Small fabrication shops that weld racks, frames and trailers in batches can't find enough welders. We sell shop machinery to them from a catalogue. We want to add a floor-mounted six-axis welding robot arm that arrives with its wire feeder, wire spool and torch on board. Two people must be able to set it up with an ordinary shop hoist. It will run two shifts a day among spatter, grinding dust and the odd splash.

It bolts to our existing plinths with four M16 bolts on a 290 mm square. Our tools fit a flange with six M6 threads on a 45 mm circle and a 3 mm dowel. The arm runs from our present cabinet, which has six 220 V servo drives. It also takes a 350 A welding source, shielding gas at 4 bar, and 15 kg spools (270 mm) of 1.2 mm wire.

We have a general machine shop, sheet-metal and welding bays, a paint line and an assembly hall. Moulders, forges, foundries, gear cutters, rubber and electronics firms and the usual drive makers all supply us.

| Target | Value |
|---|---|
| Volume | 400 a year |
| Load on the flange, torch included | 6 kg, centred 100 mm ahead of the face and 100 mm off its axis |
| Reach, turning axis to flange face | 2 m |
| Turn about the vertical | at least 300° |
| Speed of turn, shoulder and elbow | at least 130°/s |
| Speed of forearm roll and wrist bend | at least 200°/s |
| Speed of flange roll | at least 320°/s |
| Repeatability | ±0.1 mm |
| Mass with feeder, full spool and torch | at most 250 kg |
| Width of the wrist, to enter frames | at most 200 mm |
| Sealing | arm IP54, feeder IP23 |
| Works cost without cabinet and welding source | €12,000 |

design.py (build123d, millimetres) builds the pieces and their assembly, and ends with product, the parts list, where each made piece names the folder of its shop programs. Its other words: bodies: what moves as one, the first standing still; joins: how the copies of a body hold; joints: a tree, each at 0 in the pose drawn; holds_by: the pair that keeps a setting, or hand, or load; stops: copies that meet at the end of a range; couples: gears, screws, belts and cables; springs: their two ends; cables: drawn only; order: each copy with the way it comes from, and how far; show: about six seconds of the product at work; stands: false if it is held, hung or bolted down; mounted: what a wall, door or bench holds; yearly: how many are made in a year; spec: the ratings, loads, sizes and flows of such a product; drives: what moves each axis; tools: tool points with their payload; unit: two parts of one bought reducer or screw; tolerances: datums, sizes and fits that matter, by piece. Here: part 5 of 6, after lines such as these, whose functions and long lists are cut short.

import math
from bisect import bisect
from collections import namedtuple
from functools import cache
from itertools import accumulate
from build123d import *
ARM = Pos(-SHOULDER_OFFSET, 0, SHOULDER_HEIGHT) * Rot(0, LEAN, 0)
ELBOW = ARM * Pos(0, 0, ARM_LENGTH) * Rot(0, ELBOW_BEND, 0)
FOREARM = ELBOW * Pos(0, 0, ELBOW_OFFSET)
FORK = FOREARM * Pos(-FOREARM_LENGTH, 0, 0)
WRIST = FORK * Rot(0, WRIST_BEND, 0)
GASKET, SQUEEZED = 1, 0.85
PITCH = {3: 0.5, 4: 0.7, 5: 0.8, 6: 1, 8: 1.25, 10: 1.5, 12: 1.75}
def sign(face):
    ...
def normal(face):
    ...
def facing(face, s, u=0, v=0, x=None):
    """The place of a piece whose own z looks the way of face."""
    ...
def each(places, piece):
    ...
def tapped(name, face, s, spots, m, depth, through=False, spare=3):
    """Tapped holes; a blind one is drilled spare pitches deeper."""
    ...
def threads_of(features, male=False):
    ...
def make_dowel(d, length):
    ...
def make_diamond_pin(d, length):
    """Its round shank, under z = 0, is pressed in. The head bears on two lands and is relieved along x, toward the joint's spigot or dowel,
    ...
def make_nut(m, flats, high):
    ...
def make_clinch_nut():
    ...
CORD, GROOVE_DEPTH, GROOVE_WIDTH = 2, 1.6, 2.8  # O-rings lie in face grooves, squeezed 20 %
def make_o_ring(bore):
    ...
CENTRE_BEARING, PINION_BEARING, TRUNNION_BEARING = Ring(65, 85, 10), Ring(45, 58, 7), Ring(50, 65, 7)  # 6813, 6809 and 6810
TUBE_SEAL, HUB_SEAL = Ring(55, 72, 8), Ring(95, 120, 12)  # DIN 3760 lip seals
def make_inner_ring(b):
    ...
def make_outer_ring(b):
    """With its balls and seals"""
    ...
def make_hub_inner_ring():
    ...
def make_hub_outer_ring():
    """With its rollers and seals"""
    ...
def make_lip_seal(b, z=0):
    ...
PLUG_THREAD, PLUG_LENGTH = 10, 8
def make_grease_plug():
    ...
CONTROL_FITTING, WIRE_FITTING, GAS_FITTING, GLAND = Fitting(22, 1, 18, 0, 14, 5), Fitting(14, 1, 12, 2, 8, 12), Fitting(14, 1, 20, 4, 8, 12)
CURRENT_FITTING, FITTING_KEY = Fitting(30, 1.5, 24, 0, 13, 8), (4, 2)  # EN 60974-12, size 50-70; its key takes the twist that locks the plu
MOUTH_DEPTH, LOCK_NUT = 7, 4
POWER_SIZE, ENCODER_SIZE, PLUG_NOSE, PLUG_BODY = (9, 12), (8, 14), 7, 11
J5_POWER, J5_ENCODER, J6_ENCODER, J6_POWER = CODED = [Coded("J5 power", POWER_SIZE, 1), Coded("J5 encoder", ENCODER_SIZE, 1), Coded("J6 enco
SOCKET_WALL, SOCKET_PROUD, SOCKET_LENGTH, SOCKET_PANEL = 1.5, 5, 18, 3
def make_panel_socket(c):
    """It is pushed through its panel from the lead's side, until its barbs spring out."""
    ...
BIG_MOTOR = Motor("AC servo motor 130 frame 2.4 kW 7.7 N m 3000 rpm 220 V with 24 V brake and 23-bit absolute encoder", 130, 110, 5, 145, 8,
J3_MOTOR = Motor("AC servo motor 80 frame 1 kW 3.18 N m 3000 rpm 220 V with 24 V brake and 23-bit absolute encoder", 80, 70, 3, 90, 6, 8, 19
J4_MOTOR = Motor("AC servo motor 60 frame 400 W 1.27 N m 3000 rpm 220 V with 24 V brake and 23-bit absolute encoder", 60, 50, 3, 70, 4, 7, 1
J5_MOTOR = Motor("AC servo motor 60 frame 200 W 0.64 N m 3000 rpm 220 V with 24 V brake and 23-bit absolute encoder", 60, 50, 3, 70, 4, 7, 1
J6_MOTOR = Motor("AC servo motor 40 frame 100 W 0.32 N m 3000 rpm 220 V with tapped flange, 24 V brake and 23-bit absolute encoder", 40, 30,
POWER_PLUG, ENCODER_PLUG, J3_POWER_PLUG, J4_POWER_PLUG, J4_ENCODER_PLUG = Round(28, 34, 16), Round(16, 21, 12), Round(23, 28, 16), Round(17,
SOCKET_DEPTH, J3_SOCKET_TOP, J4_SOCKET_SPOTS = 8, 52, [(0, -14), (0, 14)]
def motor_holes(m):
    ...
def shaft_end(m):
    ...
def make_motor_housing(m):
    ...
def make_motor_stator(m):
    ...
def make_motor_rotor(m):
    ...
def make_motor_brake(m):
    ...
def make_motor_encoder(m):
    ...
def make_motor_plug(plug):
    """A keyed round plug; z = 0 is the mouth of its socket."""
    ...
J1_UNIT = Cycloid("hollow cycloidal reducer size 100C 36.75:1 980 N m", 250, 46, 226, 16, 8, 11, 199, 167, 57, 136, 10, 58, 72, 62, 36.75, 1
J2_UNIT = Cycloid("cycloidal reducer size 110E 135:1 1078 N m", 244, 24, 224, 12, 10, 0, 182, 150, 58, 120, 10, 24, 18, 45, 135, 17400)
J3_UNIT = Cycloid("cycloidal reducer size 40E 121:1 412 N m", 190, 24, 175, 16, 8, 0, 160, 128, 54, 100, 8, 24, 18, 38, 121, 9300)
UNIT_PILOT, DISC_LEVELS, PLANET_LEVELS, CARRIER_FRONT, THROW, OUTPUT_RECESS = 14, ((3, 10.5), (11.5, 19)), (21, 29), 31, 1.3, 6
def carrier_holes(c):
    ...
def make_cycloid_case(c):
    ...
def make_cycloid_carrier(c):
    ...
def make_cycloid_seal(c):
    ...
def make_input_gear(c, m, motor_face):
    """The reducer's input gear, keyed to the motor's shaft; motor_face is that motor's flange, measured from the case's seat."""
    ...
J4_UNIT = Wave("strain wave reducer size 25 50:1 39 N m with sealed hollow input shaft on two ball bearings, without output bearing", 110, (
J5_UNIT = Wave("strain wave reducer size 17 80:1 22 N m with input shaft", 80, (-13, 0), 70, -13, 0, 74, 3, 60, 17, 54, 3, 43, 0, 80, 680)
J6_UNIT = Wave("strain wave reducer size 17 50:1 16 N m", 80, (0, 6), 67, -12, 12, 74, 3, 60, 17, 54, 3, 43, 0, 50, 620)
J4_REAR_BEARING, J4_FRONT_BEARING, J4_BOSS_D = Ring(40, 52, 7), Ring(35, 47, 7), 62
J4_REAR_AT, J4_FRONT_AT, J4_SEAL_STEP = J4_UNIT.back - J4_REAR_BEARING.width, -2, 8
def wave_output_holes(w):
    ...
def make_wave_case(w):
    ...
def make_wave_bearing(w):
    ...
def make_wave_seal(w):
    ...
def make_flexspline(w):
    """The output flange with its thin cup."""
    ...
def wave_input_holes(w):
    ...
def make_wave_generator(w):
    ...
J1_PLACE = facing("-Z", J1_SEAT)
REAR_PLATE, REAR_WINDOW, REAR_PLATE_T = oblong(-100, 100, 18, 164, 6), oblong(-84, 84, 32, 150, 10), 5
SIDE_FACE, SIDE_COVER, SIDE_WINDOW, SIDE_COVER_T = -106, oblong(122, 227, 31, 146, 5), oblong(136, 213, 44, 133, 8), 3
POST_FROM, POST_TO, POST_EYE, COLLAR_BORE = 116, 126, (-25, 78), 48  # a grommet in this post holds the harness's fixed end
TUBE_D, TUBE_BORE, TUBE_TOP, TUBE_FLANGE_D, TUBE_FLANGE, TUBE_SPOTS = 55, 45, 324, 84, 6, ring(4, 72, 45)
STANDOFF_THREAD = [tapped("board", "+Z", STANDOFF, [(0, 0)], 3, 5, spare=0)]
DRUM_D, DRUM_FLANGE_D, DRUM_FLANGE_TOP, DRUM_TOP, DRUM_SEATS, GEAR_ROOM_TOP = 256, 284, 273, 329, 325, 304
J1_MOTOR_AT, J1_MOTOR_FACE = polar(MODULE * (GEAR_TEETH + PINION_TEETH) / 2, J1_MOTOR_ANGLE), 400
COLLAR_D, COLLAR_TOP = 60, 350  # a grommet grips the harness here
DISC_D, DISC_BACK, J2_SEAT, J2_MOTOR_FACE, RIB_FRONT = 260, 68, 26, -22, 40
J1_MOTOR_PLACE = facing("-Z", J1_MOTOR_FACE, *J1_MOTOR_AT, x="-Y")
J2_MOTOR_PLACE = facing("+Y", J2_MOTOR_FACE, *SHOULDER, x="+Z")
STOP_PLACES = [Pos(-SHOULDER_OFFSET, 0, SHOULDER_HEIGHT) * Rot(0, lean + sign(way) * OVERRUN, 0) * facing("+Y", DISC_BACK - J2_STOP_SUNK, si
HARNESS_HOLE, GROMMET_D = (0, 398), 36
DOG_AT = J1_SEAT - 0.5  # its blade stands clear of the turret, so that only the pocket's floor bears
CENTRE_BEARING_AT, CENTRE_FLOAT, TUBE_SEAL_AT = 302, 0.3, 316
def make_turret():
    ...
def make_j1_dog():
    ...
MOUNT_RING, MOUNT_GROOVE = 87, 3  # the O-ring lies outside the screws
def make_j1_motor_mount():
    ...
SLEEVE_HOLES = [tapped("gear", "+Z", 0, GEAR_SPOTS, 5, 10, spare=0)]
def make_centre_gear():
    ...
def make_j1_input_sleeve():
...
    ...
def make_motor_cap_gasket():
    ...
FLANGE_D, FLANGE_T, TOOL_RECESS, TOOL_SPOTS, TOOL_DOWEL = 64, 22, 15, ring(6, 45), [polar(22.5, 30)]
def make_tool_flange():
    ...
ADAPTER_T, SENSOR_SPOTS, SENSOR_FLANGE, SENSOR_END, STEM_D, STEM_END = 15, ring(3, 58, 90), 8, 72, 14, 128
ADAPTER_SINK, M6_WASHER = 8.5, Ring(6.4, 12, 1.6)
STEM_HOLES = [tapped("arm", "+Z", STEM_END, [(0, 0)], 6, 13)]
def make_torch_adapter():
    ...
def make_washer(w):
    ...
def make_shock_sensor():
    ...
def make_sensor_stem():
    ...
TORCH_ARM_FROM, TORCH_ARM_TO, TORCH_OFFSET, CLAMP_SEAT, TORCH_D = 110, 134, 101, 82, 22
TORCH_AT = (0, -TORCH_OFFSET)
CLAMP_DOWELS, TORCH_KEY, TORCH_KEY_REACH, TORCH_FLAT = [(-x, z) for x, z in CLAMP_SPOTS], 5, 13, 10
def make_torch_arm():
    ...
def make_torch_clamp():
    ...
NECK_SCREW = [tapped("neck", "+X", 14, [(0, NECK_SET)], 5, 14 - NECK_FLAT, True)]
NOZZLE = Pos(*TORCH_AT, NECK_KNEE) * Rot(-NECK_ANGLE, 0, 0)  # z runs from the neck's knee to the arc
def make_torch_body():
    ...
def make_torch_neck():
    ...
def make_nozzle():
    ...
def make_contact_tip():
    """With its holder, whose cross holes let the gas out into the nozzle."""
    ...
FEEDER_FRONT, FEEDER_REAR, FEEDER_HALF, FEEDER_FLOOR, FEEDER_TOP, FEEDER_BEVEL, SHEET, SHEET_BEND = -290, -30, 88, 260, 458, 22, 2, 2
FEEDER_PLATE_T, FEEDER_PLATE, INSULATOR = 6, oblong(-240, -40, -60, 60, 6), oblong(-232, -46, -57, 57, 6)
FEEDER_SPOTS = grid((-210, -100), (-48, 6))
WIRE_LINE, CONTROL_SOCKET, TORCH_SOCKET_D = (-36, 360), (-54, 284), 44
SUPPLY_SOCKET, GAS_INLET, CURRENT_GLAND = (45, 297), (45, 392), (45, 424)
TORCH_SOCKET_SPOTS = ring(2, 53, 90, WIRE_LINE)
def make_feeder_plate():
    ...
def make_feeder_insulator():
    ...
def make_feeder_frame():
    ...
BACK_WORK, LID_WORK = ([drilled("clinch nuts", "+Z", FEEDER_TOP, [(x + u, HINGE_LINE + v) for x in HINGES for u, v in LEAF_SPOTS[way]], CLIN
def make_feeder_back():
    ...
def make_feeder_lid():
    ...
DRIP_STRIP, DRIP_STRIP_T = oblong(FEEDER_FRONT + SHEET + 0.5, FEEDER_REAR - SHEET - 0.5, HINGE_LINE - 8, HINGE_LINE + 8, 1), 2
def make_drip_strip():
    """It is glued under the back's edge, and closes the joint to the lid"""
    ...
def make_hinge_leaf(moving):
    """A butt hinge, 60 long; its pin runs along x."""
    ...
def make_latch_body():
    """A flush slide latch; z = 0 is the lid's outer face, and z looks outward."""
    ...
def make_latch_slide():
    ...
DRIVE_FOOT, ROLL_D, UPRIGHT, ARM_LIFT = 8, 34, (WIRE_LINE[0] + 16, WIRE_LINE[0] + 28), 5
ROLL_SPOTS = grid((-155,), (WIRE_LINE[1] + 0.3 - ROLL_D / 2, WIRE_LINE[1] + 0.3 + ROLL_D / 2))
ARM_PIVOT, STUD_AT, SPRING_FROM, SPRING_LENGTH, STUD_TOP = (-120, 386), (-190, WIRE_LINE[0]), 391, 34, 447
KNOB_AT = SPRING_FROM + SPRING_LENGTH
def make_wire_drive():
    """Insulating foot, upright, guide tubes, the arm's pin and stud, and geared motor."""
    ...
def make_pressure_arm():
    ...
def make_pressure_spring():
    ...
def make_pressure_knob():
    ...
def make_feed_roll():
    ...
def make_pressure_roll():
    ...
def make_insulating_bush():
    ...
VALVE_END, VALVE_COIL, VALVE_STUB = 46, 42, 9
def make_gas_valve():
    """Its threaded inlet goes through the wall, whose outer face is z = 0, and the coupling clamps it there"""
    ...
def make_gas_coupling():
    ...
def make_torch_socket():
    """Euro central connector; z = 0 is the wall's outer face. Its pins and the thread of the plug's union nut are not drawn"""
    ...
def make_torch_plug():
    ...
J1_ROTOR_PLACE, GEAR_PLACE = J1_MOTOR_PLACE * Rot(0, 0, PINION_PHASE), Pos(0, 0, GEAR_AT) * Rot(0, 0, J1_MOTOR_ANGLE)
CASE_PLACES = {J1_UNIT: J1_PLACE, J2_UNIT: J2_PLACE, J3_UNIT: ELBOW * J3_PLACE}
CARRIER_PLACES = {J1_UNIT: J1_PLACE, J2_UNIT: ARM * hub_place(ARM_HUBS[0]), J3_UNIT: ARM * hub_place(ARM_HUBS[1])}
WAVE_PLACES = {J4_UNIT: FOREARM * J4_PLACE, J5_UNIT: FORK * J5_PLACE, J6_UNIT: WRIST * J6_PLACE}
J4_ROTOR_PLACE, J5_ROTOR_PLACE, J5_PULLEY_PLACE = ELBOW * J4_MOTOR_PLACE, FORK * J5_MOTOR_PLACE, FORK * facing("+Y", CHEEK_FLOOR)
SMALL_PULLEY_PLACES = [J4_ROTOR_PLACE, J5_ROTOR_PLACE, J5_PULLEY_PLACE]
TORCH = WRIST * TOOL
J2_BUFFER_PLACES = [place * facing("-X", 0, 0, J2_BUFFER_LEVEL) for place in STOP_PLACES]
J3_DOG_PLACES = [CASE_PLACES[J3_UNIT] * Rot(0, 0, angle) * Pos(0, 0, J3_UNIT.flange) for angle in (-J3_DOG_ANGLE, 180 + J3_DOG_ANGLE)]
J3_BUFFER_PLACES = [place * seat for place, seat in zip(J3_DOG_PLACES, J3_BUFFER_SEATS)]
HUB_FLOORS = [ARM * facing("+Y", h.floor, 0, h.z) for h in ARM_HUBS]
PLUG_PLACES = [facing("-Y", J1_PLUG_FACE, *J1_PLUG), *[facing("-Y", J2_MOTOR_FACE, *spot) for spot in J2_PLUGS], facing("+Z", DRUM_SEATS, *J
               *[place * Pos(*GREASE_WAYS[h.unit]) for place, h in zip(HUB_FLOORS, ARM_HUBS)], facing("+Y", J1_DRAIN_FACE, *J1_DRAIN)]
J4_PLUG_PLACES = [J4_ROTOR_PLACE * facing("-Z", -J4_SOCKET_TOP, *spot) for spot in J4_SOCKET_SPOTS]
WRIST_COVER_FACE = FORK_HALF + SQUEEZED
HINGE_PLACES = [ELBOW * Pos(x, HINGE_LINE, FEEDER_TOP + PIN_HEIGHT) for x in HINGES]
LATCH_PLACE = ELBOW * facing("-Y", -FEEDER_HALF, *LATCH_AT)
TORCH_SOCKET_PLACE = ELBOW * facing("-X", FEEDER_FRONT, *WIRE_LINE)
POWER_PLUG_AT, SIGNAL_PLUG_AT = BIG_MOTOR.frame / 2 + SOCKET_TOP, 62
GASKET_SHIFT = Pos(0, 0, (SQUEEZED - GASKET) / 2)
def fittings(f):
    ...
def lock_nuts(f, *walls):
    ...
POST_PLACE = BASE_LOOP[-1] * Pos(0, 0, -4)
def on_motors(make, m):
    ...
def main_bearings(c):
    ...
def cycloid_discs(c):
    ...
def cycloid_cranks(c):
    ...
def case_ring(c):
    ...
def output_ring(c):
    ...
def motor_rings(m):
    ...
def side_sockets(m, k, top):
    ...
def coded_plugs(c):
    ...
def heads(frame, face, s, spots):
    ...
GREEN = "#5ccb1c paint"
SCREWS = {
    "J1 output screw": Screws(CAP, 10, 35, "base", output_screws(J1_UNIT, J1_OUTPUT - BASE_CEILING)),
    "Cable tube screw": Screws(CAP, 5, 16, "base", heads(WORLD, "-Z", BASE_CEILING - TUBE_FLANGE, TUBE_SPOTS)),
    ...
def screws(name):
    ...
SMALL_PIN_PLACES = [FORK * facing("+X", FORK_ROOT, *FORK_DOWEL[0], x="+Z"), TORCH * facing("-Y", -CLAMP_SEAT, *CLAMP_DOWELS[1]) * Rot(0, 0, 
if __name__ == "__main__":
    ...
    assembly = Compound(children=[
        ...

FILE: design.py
        CASE_PLACES[J1_UNIT] * make_cycloid_seal(J1_UNIT),  # J1 oil seal-1
        *cycloid_discs(J1_UNIT),  # J1 cycloid disc
        *cycloid_cranks(J1_UNIT),  # J1 crank
        case_ring(J1_UNIT),  # J1 case O-ring-1
        output_ring(J1_UNIT),  # J1 output O-ring-1
        GEAR_PLACE * make_j1_input_sleeve(),  # J1 reducer input-1
        J1_PLACE * Pos(0, 0, CARRIER_FRONT) * make_inner_ring(CENTRE_BEARING),  # J1 input bearing inner ring-1
        J1_PLACE * Pos(0, 0, CARRIER_FRONT) * make_outer_ring(CENTRE_BEARING),  # J1 input bearing outer ring-1
        GEAR_PLACE * make_centre_gear(),  # Centre gear-1
        Pos(0, 0, CENTRE_BEARING_AT) * make_inner_ring(CENTRE_BEARING),  # Centre bearing inner ring-1
        Pos(0, 0, CENTRE_BEARING_AT) * make_outer_ring(CENTRE_BEARING),  # Centre bearing outer ring-1
        make_turret(),  # Turret-1
        Pos(0, 0, TUBE_SEAL_AT) * make_lip_seal(TUBE_SEAL),  # Cable tube seal-1
        Pos(0, 0, DOG_AT) * make_j1_dog(),  # J1 dog-1
        Pos(*J1_MOTOR_AT, DRUM_SEATS) * make_j1_motor_mount(),  # J1 motor mount-1
        Pos(*J1_MOTOR_AT, DRUM_SEATS + GROOVE_DEPTH / 2) * make_o_ring(MOUNT_RING),  # Mount O-ring-1
        J1_ROTOR_PLACE * make_j1_pinion(),  # J1 pinion-1
        J1_MOTOR_PLACE * Pos(0, 0, PINION_BEARING_AT) * make_inner_ring(PINION_BEARING),  # Pinion bearing inner ring-1
        J1_MOTOR_PLACE * Pos(0, 0, PINION_BEARING_AT) * make_outer_ring(PINION_BEARING),  # Pinion bearing outer ring-1
        *on_motors(make_motor_housing, BIG_MOTOR),  # Main motor housing
        *on_motors(make_motor_stator, BIG_MOTOR),  # Main motor stator
        *on_motors(make_motor_brake, BIG_MOTOR),  # Main motor brake
        *on_motors(make_motor_encoder, BIG_MOTOR),  # Main motor encoder
        *each([J1_ROTOR_PLACE, J2_MOTOR_PLACE], make_motor_rotor(BIG_MOTOR)),  # Main motor rotor
        *motor_rings(BIG_MOTOR),  # Main motor O-ring
        *each(side_sockets(BIG_MOTOR, 0, POWER_PLUG_AT), make_motor_plug(POWER_PLUG)),  # Power plug
        *each(side_sockets(BIG_MOTOR, 1, SIGNAL_PLUG_AT) + side_sockets(J3_MOTOR, 1, J3_SOCKET_TOP), make_motor_plug(ENCODER_PLUG)),  # Encoder plug
        *each(PLUG_PLACES, make_grease_plug()),  # Grease plug
        *each(STOP_PLACES, make_j2_stop()),  # J2 stop
        *each(J2_BUFFER_PLACES, make_j2_buffer()),  # J2 buffer
        *each([facing("+Y", DISC_BACK, *HARNESS_HOLE), ELBOW * facing("+Y", GROMMET_FACE, *HARNESS_AT)], make_grommet(GROMMET_D, [Lead(d, u, 0) for u, d in TRUNK_HOLES])),  # Harness grommet
        *each([Pos(0, 0, COLLAR_TOP), POST_PLACE], make_grommet(COLLAR_BORE, COLLAR_LEADS)),  # J1 grommet
        make_current_bracket(),  # Current bracket-1
        *fittings(CURRENT_FITTING),  # Current socket
        *lock_nuts(CURRENT_FITTING, CURRENT_T),  # Current socket nut
        make_spool_arm(),  # Spool arm-1
        SPOOL_PLACE * make_spool_guard(),  # Spool guard-1
        SPOOL_PLACE * make_guard_lid(),  # Spool guard lid-1
        SPOOL_PLACE * make_spindle(),  # Spool spindle-1
        SPOOL_PLACE * make_spool_hub(),  # Spool hub-1
        SPOOL_PLACE * make_spool_nut(),  # Spool nut-1
        SPOOL_PLACE * make_spool(),  # Spool-1
        SPOOL_PLACE * make_wire_coil(),  # Welding wire-1
        CASE_PLACES[J2_UNIT] * make_cycloid_case(J2_UNIT),  # J2 reducer case-1
        CARRIER_PLACES[J2_UNIT] * make_cycloid_carrier(J2_UNIT),  # J2 reducer carrier-1
        *main_bearings(J2_UNIT),  # J2 main bearing
        CASE_PLACES[J2_UNIT] * make_cycloid_seal(J2_UNIT),  # J2 oil seal-1
        *cycloid_discs(J2_UNIT),  # J2 cycloid disc
        *cycloid_cranks(J2_UNIT),  # J2 crank
        case_ring(J2_UNIT),  # J2 case O-ring-1
        output_ring(J2_UNIT),  # J2 output O-ring-1
        J2_MOTOR_PLACE * Pos(0, 0, J2_SEAT - J2_MOTOR_FACE) * make_input_gear(J2_UNIT, BIG_MOTOR, J2_MOTOR_FACE - J2_SEAT),  # J2 reducer input-1
        ARM * make_lower_arm(),  # Lower arm-1
        HUB_FLOORS[0] * make_j2_pressure_ring(),  # J2 pressure ring-1
        HUB_FLOORS[1] * make_j3_pressure_ring(),  # J3 pressure ring-1
        *each(J3_DOG_PLACES, make_j3_dog()),  # J3 dog
        *each(J3_BUFFER_PLACES, make_j3_buffer()),  # J3 buffer
        *each([ARM * facing("+Y", h.floor, 0, h.clamp) for h in ARM_HUBS], make_cable_clamp(TRUNK_HOLES, CLAMP_HIGH, CLAMP_EYE)),  # Harness clamp
        *each([ARM * facing("+Y", face, 0, z) for z, face in DRESS_PADS], make_cable_clamp(WELD_LANES, DRESS_HIGH, DRESS_EYE)),  # Dress clamp
        CASE_PLACES[J3_UNIT] * make_cycloid_case(J3_UNIT),  # J3 reducer case-1
        CARRIER_PLACES[J3_UNIT] * make_cycloid_carrier(J3_UNIT),  # J3 reducer carrier-1
        *main_bearings(J3_UNIT),  # J3 main bearing
        CASE_PLACES[J3_UNIT] * make_cycloid_seal(J3_UNIT),  # J3 oil seal-1
        *cycloid_discs(J3_UNIT),  # J3 cycloid disc
        *cycloid_cranks(J3_UNIT),  # J3 crank
        case_ring(J3_UNIT),  # J3 case O-ring-1
        output_ring(J3_UNIT),  # J3 output O-ring-1
        ELBOW * J3_MOTOR_PLACE * Pos(0, 0, J3_SEAT - J3_MOTOR_FACE) * make_input_gear(J3_UNIT, J3_MOTOR, J3_MOTOR_FACE - J3_SEAT),  # J3 reducer input-1
        ELBOW * make_elbow_housing(),  # Elbow housing-1
        *on_motors(make_motor_housing, J3_MOTOR),  # J3 motor housing
        *on_motors(make_motor_stator, J3_MOTOR),  # J3 motor stator
        *on_motors(make_motor_brake, J3_MOTOR),  # J3 motor brake
        *on_motors(make_motor_encoder, J3_MOTOR),  # J3 motor encoder
        *on_motors(make_motor_rotor, J3_MOTOR),  # J3 motor rotor
        *motor_rings(J3_MOTOR),  # J3 motor O-ring
        *each(side_sockets(J3_MOTOR, 0, J3_SOCKET_TOP), make_motor_plug(J3_POWER_PLUG)),  # J3 power plug
        ELBOW * facing("-Y", COVER_SEAM) * GASKET_SHIFT * make_cover_gasket(),  # J3 cover gasket-1
        ELBOW * facing("-Y", COVER_SEAM - SQUEEZED) * make_j3_cover(),  # J3 cover-1
        ELBOW * facing("+X", ELBOW_REAR) * GASKET_SHIFT * make_rear_gasket(),  # Rear gasket-1
        ELBOW * facing("+X", ELBOW_REAR + SQUEEZED) * make_rear_cover(),  # Rear cover-1
        ELBOW * CAP_PLACE * Pos(0, 0, -SQUEEZED) * GASKET_SHIFT * make_cap_gasket(),  # Pulley cap gasket-1
        ELBOW * CAP_PLACE * make_pulley_cap(),  # Pulley cap-1
        ELBOW * facing("-X", BREATHER_FACE, *BREATHER_AT) * make_breather(),  # Breather-1
        ELBOW * make_socket_bracket(),  # Socket bracket-1
        *each(heads(ELBOW, "+Y", BRACKET_WALL + SOCKET_PANEL, PAD_SPOTS), make_clinch_nut()),  # Bracket nut
        ELBOW * facing("+X", BRACKET_FACE, *BRACKET_EYE) * make_grommet(BRACKET_BORE, WRIST_LEADS),  # Bracket grommet-1
        ELBOW * ELBOW_SOCKETS[J5_POWER] * make_panel_socket(J5_POWER),  # J5 power socket-1
        ELBOW * ELBOW_SOCKETS[J5_ENCODER] * make_panel_socket(J5_ENCODER),  # J5 encoder socket-1
        ELBOW * ELBOW_SOCKETS[J6_POWER] * make_panel_socket(J6_POWER),  # J6 power socket-1
        ELBOW * ELBOW_SOCKETS[J6_ENCODER] * make_panel_socket(J6_ENCODER),  # J6 encoder socket-1
        *coded_plugs(J5_POWER),  # J5 power plug
        *coded_plugs(J5_ENCODER),  # J5 encoder plug
        *coded_plugs(J6_POWER),  # J6 power plug
        *coded_plugs(J6_ENCODER),  # J6 encoder plug
        *on_motors(make_motor_housing, J4_MOTOR),  # J4 motor housing
        *on_motors(make_motor_stator, J4_MOTOR),  # J4 motor stator
        *on_motors(make_motor_brake, J4_MOTOR),  # J4 motor brake
        *on_motors(make_motor_encoder, J4_MOTOR),  # J4 motor encoder
        *on_motors(make_motor_rotor, J4_MOTOR),  # J4 motor rotor
        J4_PLUG_PLACES[0] * make_motor_plug(J4_POWER_PLUG),  # J4 power plug-1
        J4_PLUG_PLACES[1] * make_motor_plug(J4_ENCODER_PLUG),  # J4 encoder plug-1
        J4_ROTOR_PLACE * make_j4_motor_plate(),  # J4 motor plate-1
        *each(heads(ELBOW, "+X", J4_MOTOR_FACE, J4_PLATE_SPOTS), make_washer(M4_WASHER)),  # J4 plate washer
        ELBOW * facing("+Y", JACK_FACE, *JACK_SPOT) * make_nut(JACK_M, 10, 5.2),  # Belt jack nut-1
        *each(SMALL_PULLEY_PLACES, make_small_pulley()),  # Small pulley
        *each([place * Pos(0, 0, PULLEY_TO) for place in (J4_ROTOR_PLACE, J5_PULLEY_PLACE)], make_pulley_washer()),  # Pulley washer
        J5_ROTOR_PLACE * Pos(0, 0, PULLEY_TO) * make_shaft_washer(),  # Shaft washer-1
        FOREARM * facing("-X", J4_MOTOR_FACE) * make_large_pulley(),  # Large pulley-1
        J4_ROTOR_PLACE * make_belt(J4_CENTRES, LARGE_TEETH),  # J4 belt-1
        FOREARM * make_j4_ring(),  # J4 ring-1
        WAVE_PLACES[J4_UNIT] * make_wave_case(J4_UNIT),  # J4 reducer case-1
        WAVE_PLACES[J4_UNIT] * make_flexspline(J4_UNIT),  # J4 flexspline-1
        WAVE_PLACES[J4_UNIT] * make_wave_generator(J4_UNIT),  # J4 wave generator-1
        WAVE_PLACES[J4_UNIT] * Pos(0, 0, J4_REAR_AT) * make_inner_ring(J4_REAR_BEARING),  # J4 rear bearing inner ring-1
        WAVE_PLACES[J4_UNIT] * Pos(0, 0, J4_REAR_AT) * make_outer_ring(J4_REAR_BEARING),  # J4 rear bearing outer ring-1
        WAVE_PLACES[J4_UNIT] * facing("-Z", J4_REAR_AT - 1) * make_lip_seal(J4_REAR_BEARING),  # J4 rear seal-1
        WAVE_PLACES[J4_UNIT] * Pos(0, 0, J4_FRONT_AT) * make_inner_ring(J4_FRONT_BEARING),  # J4 front bearing inner ring-1
        WAVE_PLACES[J4_UNIT] * Pos(0, 0, J4_FRONT_AT) * make_outer_ring(J4_FRONT_BEARING),  # J4 front bearing outer ring-1
        WAVE_PLACES[J4_UNIT] * Pos(0, 0, J4_FRONT_AT + J4_SEAL_STEP) * make_lip_seal(J4_FRONT_BEARING),  # J4 front seal-1
        FOREARM * HUB_BEARING_PLACE * make_hub_inner_ring(),  # Hub bearing inner ring-1
        FOREARM * HUB_BEARING_PLACE * make_hub_outer_ring(),  # Hub bearing outer ring-1
        FOREARM * facing("-X", HUB_SEAL_AT) * make_lip_seal(HUB_SEAL),  # Hub seal-1
        FOREARM * make_j4_hub(),  # J4 hub-1
        FOREARM * make_j4_cable_guide(),  # J4 cable guide-1
        FOREARM * make_forearm_tube(),  # Forearm tube-1
        FORK * make_fork(),  # Fork-1
        *each(SMALL_PIN_PLACES, make_diamond_pin(4, 12)),  # Small diamond pin
        *each([FORK * facing(face, sign(face) * FORK_HALF) * GASKET_SHIFT for face in ("-Y", "+Y")], make_wrist_gasket()),  # Wrist gasket
        *each([FORK * facing(face, sign(face) * WRIST_COVER_FACE) for face in ("-Y", "+Y")], make_wrist_cover()),  # Wrist cover
        *on_motors(make_motor_housing, J5_MOTOR),  # J5 motor housing
        *on_motors(make_motor_stator, J5_MOTOR),  # J5 motor stator
        *on_motors(make_motor_brake, J5_MOTOR),  # J5 motor brake
        *on_motors(make_motor_encoder, J5_MOTOR),  # J5 motor encoder
        *on_motors(make_motor_rotor, J5_MOTOR),  # J5 motor rotor
        J5_ROTOR_PLACE * make_j5_motor_plate(),  # J5 motor plate-1
        *each(heads(J5_ROTOR_PLACE, "+Z", J5_PLATE_T, J5_PLATE_SLOTS), make_washer(M4_WASHER)),  # J5 plate washer
        J5_ROTOR_PLACE * Rot(0, 0, 180) * make_belt(J5_CENTRES, SMALL_TEETH),  # J5 belt-1
        WAVE_PLACES[J5_UNIT] * make_wave_case(J5_UNIT),  # J5 reducer case-1
        WAVE_PLACES[J5_UNIT] * make_wave_bearing(J5_UNIT),  # J5 crossed roller bearing-1
        WAVE_PLACES[J5_UNIT] * make_wave_seal(J5_UNIT),  # J5 oil seal-1
        WRIST * J5_PLACE * make_flexspline(J5_UNIT),  # J5 flexspline-1
        WAVE_PLACES[J5_UNIT] * make_wave_generator(J5_UNIT),  # J5 wave generator-1
        FORK * facing("-Y", 0) * make_trunnion(),  # Trunnion-1
        FORK * make_wrist_block(),  # Wrist block-1
        FORK * facing("-Y", -TRUNNION_END) * make_inner_ring(TRUNNION_BEARING),  # Trunnion bearing inner ring-1
        FORK * facing("-Y", -TRUNNION_END) * make_outer_ring(TRUNNION_BEARING),  # Trunnion bearing outer ring-1
        WRIST * make_wrist_body(),  # Wrist body-1
        WRIST * facing("-Y", -BODY_INSIDE) * make_wrist_grommet(),  # Wrist grommet-1
        WRIST * facing("+X", BODY_REAR) * GASKET_SHIFT * make_motor_cap_gasket(),  # J6 cap gasket-1
        WRIST * facing("+X", BODY_REAR + SQUEEZED) * make_j6_motor_cap(),  # J6 motor cap-1
        *on_motors(make_motor_housing, J6_MOTOR),  # J6 motor housing
        *on_motors(make_motor_stator, J6_MOTOR),  # J6 motor stator
        *on_motors(make_motor_brake, J6_MOTOR),  # J6 motor brake
        *on_motors(make_motor_encoder, J6_MOTOR),  # J6 motor encoder
        *on_motors(make_motor_rotor, J6_MOTOR),  # J6 motor rotor
        WAVE_PLACES[J6_UNIT] * make_wave_case(J6_UNIT),  # J6 reducer case-1
        WAVE_PLACES[J6_UNIT] * make_wave_bearing(J6_UNIT),  # J6 crossed roller bearing-1
        WAVE_PLACES[J6_UNIT] * make_wave_seal(J6_UNIT),  # J6 oil seal-1
        WAVE_PLACES[J6_UNIT] * make_flexspline(J6_UNIT),  # J6 flexspline-1
        WRIST * facing("-X", -J6_SEAT, x="-Y") * make_wave_generator(J6_UNIT),  # J6 wave generator-1
        TORCH * make_tool_flange(),  # Tool flange-1
        TORCH * Pos(*TOOL_DOWEL[0], -3) * make_dowel(3, 8),  # Tool dowel-1
        TORCH * make_torch_adapter(),  # Torch adapter-1
        *each(heads(TORCH, "+Z", ADAPTER_T - ADAPTER_SINK, TOOL_SPOTS), make_washer(M6_WASHER)),  # Adapter washer
        TORCH * make_shock_sensor(),  # Shock sensor-1
        TORCH * make_sensor_stem(),  # Sensor stem-1
        TORCH * make_torch_arm(),  # Torch arm-1
        TORCH * make_torch_clamp(),  # Torch clamp-1
        TORCH * facing("-Y", 6 - CLAMP_SEAT, *CLAMP_DOWELS[0]) * make_dowel(4, 12),  # Clamp dowel-1
        TORCH * Pos(*TORCH_AT) * make_torch_body(),  # Torch body-1
        TORCH * Pos(*TORCH_AT) * make_torch_neck(),  # Torch neck-1
        TORCH * NOZZLE * make_nozzle(),  # Gas nozzle-1
        TORCH * NOZZLE * make_contact_tip(),  # Contact tip-1
        ELBOW * Pos(0, 0, FEEDER_SEAT) * make_feeder_plate(),  # Feeder plate-1
        ELBOW * Pos(0, 0, FEEDER_SEAT + FEEDER_PLATE_T) * make_feeder_insulator(),  # Feeder insulator-1
        ELBOW * make_feeder_frame(),  # Feeder frame-1
        ELBOW * make_feeder_back(),  # Feeder back-1
        ELBOW * make_feeder_lid(),  # Feeder lid-1

        ELBOW * Pos(0, 0, FEEDER_TOP - SHEET - DRIP_STRIP_T) * make_drip_strip(),  # Drip strip-1
        *each(HINGE_PLACES, make_hinge_leaf(False)),  # Hinge fixed leaf
        *each(HINGE_PLACES, make_hinge_leaf(True)),  # Hinge moving leaf
        *each(heads(ELBOW, "-Z", FEEDER_TOP - SHEET, BACK_WORK[0].spots + LID_WORK[0].spots), make_clinch_nut()),  # Clinch nut
        LATCH_PLACE * make_latch_body(),  # Latch body-1
        LATCH_PLACE * make_latch_slide(),  # Latch slide-1
        ELBOW * make_wire_drive(),  # Wire drive-1
        ELBOW * facing("+Y", WIRE_LINE[0], *ROLL_SPOTS[0]) * make_feed_roll(),  # Feed roll-1
        ELBOW * facing("+Y", WIRE_LINE[0], *ROLL_SPOTS[1]) * make_pressure_roll(),  # Pressure roll-1
        ELBOW * make_pressure_arm(),  # Pressure arm-1
        ELBOW * Pos(*STUD_AT, SPRING_FROM) * make_pressure_spring(),  # Pressure spring-1
        ELBOW * Pos(*STUD_AT, KNOB_AT) * make_pressure_knob(),  # Pressure knob-1
        TORCH_SOCKET_PLACE * make_torch_socket(),  # Torch socket-1
        TORCH_SOCKET_PLACE * make_torch_plug(),  # Torch plug-1
        *fittings(CONTROL_FITTING),  # Feeder socket
        *lock_nuts(CONTROL_FITTING, SHEET, SHEET, REAR_PLATE_T),  # Feeder socket nut
        *fittings(WIRE_FITTING),  # Feeder inlet
        *lock_nuts(WIRE_FITTING, SHEET),  # Feeder inlet nut
        *fittings(GLAND),  # Cable gland
        *lock_nuts(GLAND, SHEET),  # Cable gland nut
        ELBOW * facing("+X", FEEDER_REAR, *GAS_INLET) * make_gas_valve(),  # Gas valve-1
        ELBOW * facing("+X", FEEDER_REAR, *GAS_INLET) * make_gas_coupling(),  # Gas coupling-1
        *each(heads(ELBOW, "+Z", FEEDER_FLOOR + SHEET + DRIVE_FOOT, FEEDER_SPOTS), make_insulating_bush()),  # Insulating bush
        *each(heads(ELBOW, "+X", FEEDER_FRONT + SHEET, TORCH_SOCKET_SPOTS), make_nut(3, 5.5, 2.4)),  # Torch socket nut
        *screws("J1 output screw"),  # J1 output screw
        *screws("Cable tube screw"),  # Cable tube screw
        *screws("Bottom cover screw"),  # Bottom cover screw
        *screws("Connector plate screw"),  # Connector plate screw
        *screws("Connector screw"),  # Connector screw
        *screws("Earth screw"),  # Earth screw
        *screws("Battery cover screw"),  # Battery cover screw
        *screws("Board screw"),  # Board screw
        *screws("J1 stop screw"),  # J1 stop screw
        *screws("Stop foot screw"),  # Stop foot screw
        *screws("Buffer screw"),  # Buffer screw
        *screws("J1 case screw"),  # J1 case screw
        *screws("Dog screw"),  # Dog screw
        *screws("Centre gear screw"),  # Centre gear screw
        *screws("Pinion screw"),  # Pinion screw
        *screws("Mount screw"),  # Mount screw
        *screws("J1 motor screw"),  # J1 motor screw
        *screws("J2 case screw"),  # J2 case screw
        *screws("J2 motor screw"),  # J2 motor screw
        *screws("J2 input screw"),  # J2 input screw
        *screws("J2 stop screw"),  # J2 stop screw
        *screws("J2 buffer screw"),  # J2 buffer screw
        *screws("Current bracket screw"),  # Current bracket screw
        *screws("Spool arm screw"),  # Spool arm screw
        *screws("Spindle screw"),  # Spindle screw
        *screws("J2 output screw"),  # J2 output screw
        *screws("J3 output screw"),  # J3 output screw
        *screws("Harness clamp screw"),  # Harness clamp screw
        *screws("Dress clamp screw"),  # Dress clamp screw
        *screws("J3 case screw"),  # J3 case screw
        *screws("J3 motor screw"),  # J3 motor screw
        *screws("J3 input screw"),  # J3 input screw
        *screws("J3 dog screw"),  # J3 dog screw
        *screws("J3 buffer screw"),  # J3 buffer screw
        *screws("Lifting plug"),  # Lifting plug
        *screws("J3 cover screw"),  # J3 cover screw
        *screws("Bracket screw"),  # Bracket screw
        *screws("J4 ring screw"),  # J4 ring screw
        *screws("J4 case screw"),  # J4 case screw
        *screws("Hub bearing screw"),  # Hub bearing screw
        *screws("J4 motor screw"),  # J4 motor screw
        *screws("J4 plate screw"),  # J4 plate screw
        *screws("Belt jack screw"),  # Belt jack screw
        *screws("J4 rotor screw"),  # J4 rotor screw
        *screws("J4 pulley screw"),  # J4 pulley screw
        *screws("Pulley cap screw"),  # Pulley cap screw
        *screws("Rear cover screw"),  # Rear cover screw
        *screws("Feeder plate screw"),  # Feeder plate screw
        *screws("Feeder screw"),  # Feeder screw
        *screws("Hinge screw"),  # Hinge screw
        *screws("Lid screw"),  # Lid screw
        *screws("Torch socket screw"),  # Torch socket screw
        *screws("J4 output screw"),  # J4 output screw
        *screws("Cable guide screw"),  # Cable guide screw
        *screws("Tube root screw"),  # Tube root screw
        *screws("Fork screw"),  # Fork screw
        *screws("J5 case screw"),  # J5 case screw
        *screws("J5 motor screw"),  # J5 motor screw
        *screws("J5 plate screw"),  # J5 plate screw
        *screws("J5 rotor screw"),  # J5 rotor screw
        *screws("J5 pulley screw"),  # J5 pulley screw
        *screws("Trunnion screw"),  # Trunnion screw
        *screws("Wrist block screw"),  # Wrist block screw
        *screws("Wrist cover screw"),  # Wrist cover screw
        *screws("J5 output screw"),  # J5 output screw
        *screws("J6 motor screw"),  # J6 motor screw
        *screws("J6 case screw"),  # J6 case screw
        *screws("Motor cap screw"),  # Motor cap screw
        *screws("J6 rotor screw"),  # J6 rotor screw
        *screws("Tool flange screw"),  # Tool flange screw
        *screws("Adapter screw"),  # Adapter screw
        *screws("Sensor screw"),  # Sensor screw
        *screws("Stem screw"),  # Stem screw
        *screws("Stem side screw"),  # Stem side screw
        *screws("Torch clamp screw"),  # Torch clamp screw
        *screws("Torch set screw"),  # Torch set screw
        *screws("Neck set screw"),  # Neck set screw
    ])


# ==== The product
def made(folder, material, finish, **more):
    return {"folder": folder, "material": material, "finish": finish, **more}


def bought(name, finish, grams, material="steel", holes=(), **more):
    return {"bought": name, "finish": finish, "material": material, "grams": round(grams), **({"threads": threads_of(holes)} if holes else {}), **more}


def screwed(d, pitch, a, b, male=True):
    return [{"male": male, "d": d, "pitch": pitch, "from": [0, 0, a], "to": [0, 0, b]}]


CASTING, BAR, MOTOR_BLACK, BLACK = "aluminium A356", "aluminium 6061-T6", "#18181a paint", "#1c1c1e plastic"


def motor_pieces(name, m):
    return {f"{name} housing": bought(m.name, MOTOR_BLACK, 0.18 * m.grams, "aluminium", motor_holes(m) * (m is J6_MOTOR)), f"{name} stator": bought(m.name, "copper", 0.28 * m.grams),
            f"{name} rotor": bought(m.name, "steel", 0.24 * m.grams, holes=shaft_end(m)), f"{name} brake": bought(m.name, MOTOR_BLACK, 0.26 * m.grams), f"{name} encoder": bought(m.name, MOTOR_BLACK, 0.04 * m.grams, "aluminium")}


def cycloid_pieces(name, c):
    return {f"{name} reducer case": bought(c.name, GREEN, 0.385 * c.grams), f"{name} reducer carrier": bought(c.name, "steel", 0.375 * c.grams, holes=carrier_holes(c)),
            f"{name} main bearing": bought(c.name, "steel", 0.022 * c.grams), f"{name} oil seal": bought(c.name, "black rubber", 0.005 * c.grams, "rubber NBR"),
            f"{name} cycloid disc": bought(c.name, "steel", 0.065 * c.grams), f"{name} crank": bought(c.name, "blackened steel", 0.013 * c.grams),
            f"{name} reducer input": bought(c.name, "blackened steel", 0.022 * c.grams, holes=SLEEVE_HOLES * (c is J1_UNIT)),
            f"{name} case O-ring": {"bought": f"ORING {c.pilot + 1}x{CORD}"}, f"{name} output O-ring": {"bought": f"ORING {c.out_circle - 24}x{CORD}"}}


def wave_pieces(name, w):
    paint = GREEN if w is J6_UNIT else "steel"
    if w is J4_UNIT:
        bearing = {**bearing_pieces("J4 rear bearing", w.name, 0.018 * w.grams), **bearing_pieces("J4 front bearing", w.name, 0.017 * w.grams),
                   **{f"J4 {end} seal": bought(w.name, "black rubber", 0.005 * w.grams, "rubber NBR") for end in ("rear", "front")}}
    else:
        bearing = {f"{name} crossed roller bearing": bought(w.name, "steel", 0.035 * w.grams), f"{name} oil seal": bought(w.name, "black rubber", 0.01 * w.grams, "rubber NBR")}
    return {f"{name} reducer case": bought(w.name, paint, 0.45 * w.grams), **bearing,
            f"{name} flexspline": bought(w.name, paint, 0.355 * w.grams, holes=wave_output_holes(w)), f"{name} wave generator": bought(w.name, "blackened steel", 0.15 * w.grams, holes=wave_input_holes(w))}


def bearing_pieces(name, title, grams):
    return {f"{name} inner ring": bought(title, "steel", 0.35 * grams), f"{name} outer ring": bought(title, "steel", 0.65 * grams)}


def ball_bearing(number, b):
    return f"ball bearing {number}-2RS {b.bore} x {b.outside} x {b.width}"


def fitting_pieces(name, title, f, finish, grams, material):
    return {name: bought(title, finish, grams, material, threads=screwed(f.d, f.pitch, 0, -f.length)),
            f"{name} nut": bought(f"lock nut M{f.d} x {f.pitch}", "brass", f.d / 2.5, "brass", threads=screwed(f.d, f.pitch, LOCK_NUT, 0, False))}


def coded_pieces(c):
    kind, finish = ("6 pole, 250 V 8 A", BLACK) if c.size is POWER_SIZE else ("8 pole with shield shell, 50 V 1 A", "zinc steel")
    code = "A" if c.code > 0 else "B"
    return {f"{c.name} plug": bought(f"latching plug, {kind}, code {code}", finish, 2, "PA6"), f"{c.name} socket": bought(f"snap-in panel socket, {kind}, code {code}", finish, 4, "PA6")}


def seal_piece(b, grams):
    return bought(f"lip seal DIN 3760 {b.bore} x {b.outside} x {b.width}", "black rubber", grams, "rubber NBR")


HUB, GUARD, NECK = "spool hub with friction brake for 52 bore", "clear spool cover 305 with conduit socket", "air-cooled insulated plug-in swan neck 350 A with nozzle and contact tip"
WIRE_DRIVE = "two-roll feed unit 1.5 to 20 m/min with geared motor 24 V 65 W and insulating foot"
PIECES = {
    "Base": made("base", "cast iron", GREEN),
    "Bottom cover": made("bottom_cover", "galvanised steel DX51D", "zinc steel"),
    "Bottom gasket": made("bottom_gasket", "rubber NBR", "black rubber"),
    "J1 cable tube": made("j1_cable_tube", "steel C45", "zinc steel"),
    "Connector gasket": made("connector_gasket", "rubber NBR", "black rubber"),
    "Connector plate": made("connector_plate", "mild steel S235", "zinc steel"),
    "Battery gasket": made("battery_gasket", "rubber NBR", "black rubber"),
    "Battery cover": made("battery_cover", "mild steel S235", GREEN),
    "Battery board": made("battery_board", "FR4", "green plastic"),
    "J1 stop": made("j1_stop", "structural steel S355", GREEN),
    "J1 buffer": made("j1_buffer", "TPU", "#5ccb1c rubber"),
    "Centre gear": made("centre_gear", "case-hardening steel 16MnCr5", "steel"),
    "Turret": made("turret", CASTING, GREEN),
    "J1 dog": made("j1_dog", "steel C45", GREEN),
    "J1 motor mount": made("j1_motor_mount", BAR, GREEN),
    "J1 pinion": made("j1_pinion", "case-hardening steel 16MnCr5", "steel"),
    "J2 stop": made("j2_stop", "steel C45", GREEN),
    "J2 buffer": made("j2_buffer", "TPU", "#5ccb1c rubber"),
    "Spool arm": made("spool_arm", "mild steel S235", GREEN),
    "Lower arm": made("lower_arm", CASTING, GREEN),
    "J2 pressure ring": made("j2_pressure_ring", "structural steel S355", "zinc steel"),
    "J3 pressure ring": made("j3_pressure_ring", "structural steel S355", "zinc steel"),
    "J3 dog": made("j3_dog", "steel C45", GREEN),
    "J3 buffer": made("j3_buffer", "TPU", "black rubber"),
    "Elbow housing": made("elbow_housing", CASTING, GREEN),
    "J3 cover gasket": made("j3_cover_gasket", "rubber NBR", "#5ccb1c rubber"),
    "J3 cover": made("j3_cover", CASTING, GREEN),
    "Rear gasket": made("rear_gasket", "rubber NBR", "black rubber"),
    "Rear cover": made("rear_cover", "aluminium 5052-H32", GREEN),
    "Pulley cap gasket": made("pulley_cap_gasket", "rubber NBR", "#5ccb1c rubber"),
    "Pulley cap": made("pulley_cap", BAR, GREEN),
    "J4 motor plate": made("j4_motor_plate", "mild steel S235", "zinc steel"),
    "J5 motor plate": made("j5_motor_plate", "mild steel S235", "zinc steel"),
    "Small pulley": made("small_pulley", BAR, "aluminium"),
    "Large pulley": made("large_pulley", BAR, "aluminium"),
    "Pulley washer": made("pulley_washer", "stainless steel 304", "stainless steel"),
    "J4 ring": made("j4_ring", BAR, GREEN),
    "J4 hub": made("j4_hub", "steel C45", GREEN),
    "J4 cable guide": made("j4_cable_guide", "acetal (POM)", "white plastic"),
    "Forearm tube": made("forearm_tube", CASTING, GREEN),
    "Fork": made("fork", CASTING, GREEN),
    "Wrist gasket": made("wrist_gasket", "rubber NBR", "#5ccb1c rubber"),
    "Wrist cover": made("wrist_cover", CASTING, GREEN),
    "Trunnion": made("trunnion", BAR, "aluminium"),
    "Wrist body": made("wrist_body", BAR, GREEN),
    "J6 cap gasket": made("j6_cap_gasket", "rubber NBR", "#5ccb1c rubber"),
    "J6 motor cap": made("j6_motor_cap", BAR, GREEN),
    "Tool flange": made("tool_flange", "steel C45", GREEN),
    "Torch adapter": made("torch_adapter", "phenolic laminate", "#c8cacc paint"),
    "Torch arm": made("torch_arm", "brass C360", "brass"),
    "Torch clamp": made("torch_clamp", BAR, "aluminium"),
    "Feeder plate": made("feeder_plate", "mild steel S235", "#2a2a2c paint"),
    "Feeder insulator": made("feeder_insulator", "acetal (POM)", BLACK),
    "Feeder frame": made("feeder_frame", "steel DC01", GREEN),
    "Feeder back": made("feeder_back", "steel DC01", GREEN),
    "Feeder lid": made("feeder_lid", "steel DC01", GREEN),
    "Drip strip": made("drip_strip", "rubber NBR", "black rubber"),
    "Shaft washer": made("shaft_washer", "stainless steel 304", "stainless steel"),
    "Socket bracket": made("socket_bracket", "mild steel S235", "zinc steel"),
    "Current bracket": made("current_bracket", "mild steel S235", GREEN),
    **motor_pieces("Main motor", BIG_MOTOR), **motor_pieces("J3 motor", J3_MOTOR), **motor_pieces("J4 motor", J4_MOTOR), **motor_pieces("J5 motor", J5_MOTOR), **motor_pieces("J6 motor", J6_MOTOR),
    **cycloid_pieces("J1", J1_UNIT), **cycloid_pieces("J2", J2_UNIT), **cycloid_pieces("J3", J3_UNIT),
    **wave_pieces("J4", J4_UNIT), **wave_pieces("J5", J5_UNIT), **wave_pieces("J6", J6_UNIT),
    **bearing_pieces("Centre bearing", ball_bearing(6813, CENTRE_BEARING), 125), **bearing_pieces("J1 input bearing", J1_UNIT.name, 125), **bearing_pieces("Pinion bearing", ball_bearing(6809, PINION_BEARING), 40),
    **bearing_pieces("Hub bearing", "crossed roller bearing RU85G 55 x 120 x 15", 1000), **bearing_pieces("Trunnion bearing", ball_bearing(6810, TRUNNION_BEARING), 50),
    "Cable tube seal": seal_piece(TUBE_SEAL, 22), "Hub seal": seal_piece(HUB_SEAL, 70),
    "Main motor O-ring": {"bought": f"ORING {BIG_MOTOR.pilot + 2}x{CORD}"}, "J3 motor O-ring": {"bought": f"ORING {J3_MOTOR.pilot + 2}x{CORD}"},
    "Cable tube O-ring": {"bought": f"ORING {TUBE_D}x{CORD}"}, "Mount O-ring": {"bought": f"ORING {MOUNT_RING}x{CORD}"},
    "Earth lug": bought("toothed ring terminal M5 for 4 mm2", "copper", 2, "copper"),
    "Power connector": bought("heavy-duty modular bulkhead connector size 16B with flange gasket, 9 x 40 A, 24 x 10 A and earth, 400 V", "grey paint", 420, "aluminium"),
    "Signal connector": bought("heavy-duty bulkhead connector size 16B with flange gasket, 72 pole, 50 V 5 A, shielded", "grey paint", 380, "aluminium"),
    "Power plug": bought("keyed angled motor plug M28, 6 pole, 40 A", MOTOR_BLACK, 60, "aluminium"),
    "Encoder plug": bought("keyed angled encoder plug M16, 7 pole, shielded", MOTOR_BLACK, 25, "aluminium"),
    "J3 power plug": bought("keyed angled motor plug M23, 6 pole, 630 V 28 A", MOTOR_BLACK, 45, "aluminium"),
    "J4 power plug": bought("keyed angled motor plug M17, 6 pole, 630 V 14 A", MOTOR_BLACK, 25, "aluminium"),
    "J4 encoder plug": bought("keyed angled encoder plug M12, 8 pole, shielded", MOTOR_BLACK, 15, "aluminium"),
    **{name: piece for c in CODED for name, piece in coded_pieces(c).items()},
    "Wrist block": bought("coded socket block, 2 x 6 pole 250 V 8 A and 2 x 8 pole with shield shells, potted onto the forearm's leads", "beige plastic", 30, "PA6"),
    "Bracket nut": {"bought": "CLINCH M4"}, "Bracket grommet": bought("split rubber cable grommet 22, four holes", "black rubber", 6, "rubber NBR"),
    "Standoff": bought("hexagon standoff M3 x 6, male and female", "brass", 1, "brass", threads=threads_of(STANDOFF_THREAD) + screwed(3, 0.5, 0, -SIDE_COVER_T)),
    "Cell": bought("lithium cell ER14505 3.6 V 2.4 Ah, not rechargeable, with fuse, leads and keyed plug", "#1f6fc4 plastic", 19),
    "Cell tie": bought("cable tie 3.6 wide", "white plastic", 1, "PA6", flexible=True),
    "Diamond pin": bought("diamond locating pin 6 x 16, hardened and ground, with m6 press-fit shank", "steel", 3),
    "Small diamond pin": bought("diamond locating pin 4 x 12, hardened and ground, with m6 press-fit shank", "steel", 1),
    "Clamp dowel": {"bought": "ISO2338 4x12"}, "Tool dowel": {"bought": "ISO2338 3x8"},
    "Grease plug": bought("sealing screw plug M10", GREEN, 7, threads=screwed(PLUG_THREAD, PITCH[PLUG_THREAD], 0, -PLUG_LENGTH)),
    "Breather": bought("membrane breather M5, IP65", "zinc steel", 3, "brass", threads=screwed(BREATHER_M, PITCH[BREATHER_M], 0, -BREATHER_THREAD)),
    "Harness grommet": bought("split rubber cable grommet 36, two holes", "black rubber", 16, "rubber NBR"), "J1 grommet": bought("split rubber cable grommet 48, eight holes", "black rubber", 26, "rubber NBR"),
    "Wrist grommet": bought("split rubber cable grommet 61, two holes", "black rubber", 22, "rubber NBR"),
    "Harness clamp": bought("twin cable clamp block for 12 and 10", BLACK, 30, "PA6"), "Dress clamp": bought("triple cable clamp block for 7, 17 and 8", BLACK, 22, "PA6"),
    "J4 belt": bought("toothed belt HTD 320-5M-9", "black rubber", 12, "rubber CR"), "J5 belt": bought("toothed belt HTD 405-5M-9", "black rubber", 15, "rubber CR"),
    "Spool guard": bought(GUARD, "clear", 520, "PC"), "Spool guard lid": bought("clear lid for spool cover 305", "clear", 330, "PC"),
    "Spool spindle": bought(HUB, "zinc steel", 620, holes=SPINDLE_HOLES), "Spool hub": bought(HUB, BLACK, 160, "PA6", threads=screwed(52, 2, SPOOL_FROM + SPOOL_WIDTH + 7, SPOOL_FROM + SPOOL_WIDTH)),
    "Spool nut": bought("spool hub nut 52", BLACK, 20, "PA6", threads=screwed(52, 2, SPOOL_FROM + SPOOL_WIDTH + 7, SPOOL_FROM + SPOOL_WIDTH, False)),
    "Spool": bought("spool D270 with 15 kg of welding wire 1.2", "#38383a plastic", 700, "PS"), "Welding wire": bought("spool D270 with 15 kg of welding wire 1.2", "#707074 paint", 15000),
    "Shock sensor": bought("torch shock sensor with 24 V opening contact", "aluminium", 430, "aluminium"), "Sensor stem": bought("torch shock sensor with 24 V opening contact", "brass", 250, "brass", STEM_HOLES),
    "Torch body": bought("insulated robot torch body 350 A", "brass", 190, "brass", NECK_SCREW),
    "Torch neck": bought(NECK, "brass", 260, "brass"), "Gas nozzle": bought(NECK, "brass", 55, "brass"), "Contact tip": bought(NECK, "copper", 25, "copper"),
    "Clinch nut": {"bought": "CLINCH M4"}, "Hinge fixed leaf": bought("butt hinge 60", GREEN, 42), "Hinge moving leaf": bought("butt hinge 60", GREEN, 36),
    "Latch body": bought("flush spring slide latch 24 x 36", GREEN, 8, "ABS"), "Latch slide": bought("flush spring slide latch 24 x 36", GREEN, 5, "ABS"),
    "Wire drive": bought(WIRE_DRIVE, BLACK, 1850, threads=threads_of([tapped("stud", "+Z", STUD_TOP, [STUD_AT], 6, 40)], True)), "Feed roll": bought(WIRE_DRIVE, "steel", 90), "Pressure roll": bought(WIRE_DRIVE, "steel", 90),
    "Pressure arm": bought(WIRE_DRIVE, "aluminium", 40, "aluminium"), "Pressure knob": bought(WIRE_DRIVE, BLACK, 10, "PA6", threads=screwed(6, PITCH[6], 20, 0, False)),
    "Pressure spring": bought("compression spring, wire 2, outside 14, 7 active coils, free length 42, 13 N/mm", "steel", 8, "spring steel"),
    "Torch socket": bought("Euro torch socket 500 A", BLACK, 160, "PA6", threads=screwed(24, 1.5, 3, -14, False)), "Torch plug": bought("Euro torch plug with bend guard", BLACK, 110, "PA6", threads=screwed(24, 1.5, 3, -12)),
    **fitting_pieces("Feeder socket", "keyed panel socket M22, 7 pole, 50 V 10 A", CONTROL_FITTING, BLACK, 15, "PA6"), **fitting_pieces("Feeder inlet", "insulating bulkhead coupling M14 for wire conduit", WIRE_FITTING, BLACK, 6, "PA6"),
    **fitting_pieces("Current socket", "keyed insulated welding cable socket EN 60974-12 size 50-70, 400 A, with terminal boot", CURRENT_FITTING, BLACK, 110, "brass"), **fitting_pieces("Cable gland", "cable gland M25 for 17", GLAND, BLACK, 20, "PA6"),
    **fitting_pieces("Gas inlet", "bulkhead coupling M14 for gas hose", GAS_FITTING, "brass", 35, "brass"),
    "Insulating bush": bought("glass-epoxy shoulder bush for M6", "beige plastic", 2, "FR4"), "Torch socket nut": {"bought": "ISO4032 M3"}, "Belt jack nut": {"bought": f"ISO4032 M{JACK_M}"}, "Adapter washer": {"bought": "ISO7089 M6"},
    "J4 plate washer": {"bought": "ISO7089 M4"}, "J5 plate washer": {"bought": "ISO7089 M4"},
    "Gas valve": bought("solenoid gas valve 24 V 5 W, normally shut, 6 bar", "brass", 130, "brass", threads=screwed(GAS_FITTING.d, 1, 0, VALVE_STUB)),
    "Gas coupling": bought("gas hose nipple with sealed nut M14 x 1", "brass", 22, "brass", threads=screwed(GAS_FITTING.d, 1, 0, VALVE_STUB + 1, False)),
    **{name: {"bought": f"{s.standard} M{s.m}x{s.length}", "finish": s.finish} for name, s in SCREWS.items()},
}


def copies(name, count=1):
    return [f"{name}-{k + 1}" for k in range(count)]


def named(*names):
    return [name if name.rpartition("-")[2].isdigit() else name + "-1" for name in names]


def stator_side(name, k=1):
    return [f"{name} {part}-{k}" for part in ("housing", "stator", "brake", "encoder")]


def case_side(j):
    return named(f"{j} reducer case", f"{j} oil seal") + (copies(f"{j} main bearing", 2) if j < "J4" else named(f"{j} crossed roller bearing")) if j != "J4" else named("J4 reducer case", "J4 rear bearing outer ring", "J4 rear seal")


def carrier_side(j):
    return named(f"{j} reducer carrier") + copies(f"{j} cycloid disc", 2) + copies(f"{j} crank", 3)


J4_INPUT_RINGS, J4_OUTPUT_RINGS = named("J4 rear bearing inner ring", "J4 front bearing inner ring"), named("J4 front bearing outer ring", "J4 front seal")
BACK_NUTS, LID_NUTS = copies("Clinch nut", 8)[:4], copies("Clinch nut", 8)[4:]
PANEL_SOCKETS, ELBOW_PLUGS, WRIST_PLUGS = ([f"{c.name} {copy}" for c in CODED] for copy in ("socket-1", "plug-1", "plug-2"))
J3_MOTOR_PLUGS, J4_MOTOR_PLUGS = named("J3 power plug", "Encoder plug-3"), named("J4 power plug", "J4 encoder plug")
BODIES = {
    "base": named("Base", "J1 input bearing outer ring") + carrier_side("J1"),
    "turret": named("Turret", "J1 case O-ring", "J2 case O-ring", "Centre bearing outer ring", "Pinion bearing outer ring", "Cable tube seal", "J1 dog", "J1 motor mount", "Mount O-ring", "J1 grommet", "Harness grommet", "Current bracket", "Current socket", "Current socket nut", "Spool arm", "Spool guard", "Spool guard lid", "Spool spindle")
    + case_side("J1") + case_side("J2") + stator_side("Main motor") + stator_side("Main motor", 2) + [c for n in ("Main motor O-ring", "Power plug", "Encoder plug", "J2 stop", "J2 buffer") for c in copies(n, 2)] + copies("Grease plug", 4),
    "J1 input": named("J1 reducer input", "Centre gear", "Centre bearing inner ring", "J1 input bearing inner ring"),
    "J1 rotor": named("Main motor rotor", "J1 pinion", "Pinion bearing inner ring"),
    "J2 rotor": named("Main motor rotor-2", "J2 reducer input"),
    "spool": named("Spool hub", "Spool nut", "Spool", "Welding wire"),
    "lower arm": named("Lower arm", "Diamond pin-2", "Diamond pin-3", "J2 output O-ring", "J3 output O-ring", "J2 pressure ring", "J3 pressure ring", "Grease plug-7", "Grease plug-8") + copies("Harness clamp", 2) + copies("Dress clamp", 2) + carrier_side("J2") + carrier_side("J3"),
    "elbow": named("Elbow housing", "J3 case O-ring", "J3 motor O-ring", "Grease plug-5", "Grease plug-6", "Harness grommet-2", "J3 cover gasket", "J3 cover", "Rear gasket", "Rear cover", "Pulley cap gasket", "Pulley cap",
                   "Breather", "Socket bracket", "Bracket grommet", "J4 motor plate", "Belt jack nut", "J4 belt", "J4 ring", "Hub bearing outer ring", "Hub seal", "Feeder plate", "Feeder insulator", "Feeder frame", "Feeder back", "Wire drive", "Torch socket", "Torch plug",
                   "Feeder inlet", "Feeder inlet nut", "Cable gland", "Cable gland nut", "Gas valve", "Gas coupling", "Drip strip", "Pressure spring", "Pressure knob")
    + case_side("J3") + case_side("J4") + stator_side("J3 motor") + stator_side("J4 motor") + [c for n in ("J3 dog", "J3 buffer", "Hinge fixed leaf", "Feeder socket", "Feeder socket nut", "Torch socket nut", "Bracket nut") for c in copies(n, 2)]
    + copies("Insulating bush", 4) + copies("J4 plate washer", 4) + BACK_NUTS + PANEL_SOCKETS + ELBOW_PLUGS + J3_MOTOR_PLUGS + J4_MOTOR_PLUGS,
    "J3 rotor": named("J3 motor rotor", "J3 reducer input"),
    "J4 input": named("J4 wave generator", "Large pulley") + J4_INPUT_RINGS,
    "J4 rotor": named("J4 motor rotor", "Small pulley", "Pulley washer"),
    "feeder lid": named("Feeder lid", "Latch body") + copies("Hinge moving leaf", 2) + LID_NUTS,
    "latch": named("Latch slide"),
    "feed roll": named("Feed roll"),
    "pressure arm": named("Pressure arm"),
    "pressure roll": named("Pressure roll"),
    "forearm": named("Forearm tube", "J4 flexspline", "J4 hub", "Hub bearing inner ring", "J4 cable guide", "Diamond pin-4", "Fork", "Small diamond pin-1", "J5 motor plate", "J5 belt", "Trunnion", "Trunnion bearing inner ring", "Wrist block")
    + J4_OUTPUT_RINGS + WRIST_PLUGS + case_side("J5") + stator_side("J5 motor") + copies("J5 plate washer", 4) + copies("Wrist gasket", 2) + copies("Wrist cover", 2),
    "J5 input": named("J5 wave generator", "Small pulley-3", "Pulley washer-2"),
    "J5 rotor": named("J5 motor rotor", "Small pulley-2", "Shaft washer"),
    "wrist": named("Wrist body", "J5 flexspline", "Trunnion bearing outer ring", "Wrist grommet", "J6 cap gasket", "J6 motor cap") + case_side("J6") + stator_side("J6 motor"),
    "J6 rotor": named("J6 motor rotor", "J6 wave generator"),
    "flange": named("Tool flange", "J6 flexspline", "Tool dowel", "Torch adapter", "Shock sensor", "Sensor stem", "Torch arm", "Torch clamp", "Torch body", "Torch neck", "Gas nozzle", "Contact tip", "Clamp dowel", "Small diamond pin-2") + copies("Adapter washer", 6),
}
BODIES = {body: members + [c for name, s in SCREWS.items() if s.body == body for c in copies(name, len(s.places))] for body, members in BODIES.items()}


def spot_in(frame, *p):
    return [round(c, 4) for c in (frame * Pos(*p)).position]


def way_in(frame, way):
    return [round(c, 6) for c in (frame * Pos(normal(way) if isinstance(way, str) else Vector(*way).normalized())).position - frame.position]


def hinge(name, on, moves, frame, axis, at=(0, 0, 0), **more):
    return {"name": name, "type": "hinge", "on": on, "moves": moves, "at": spot_in(frame, *at), "axis": way_in(frame, axis), **more}


def pin_hole(place):
    return {"at": spot_in(place, 0, 0, -4), "d": 6, "size": "H7", "position": 0.08}
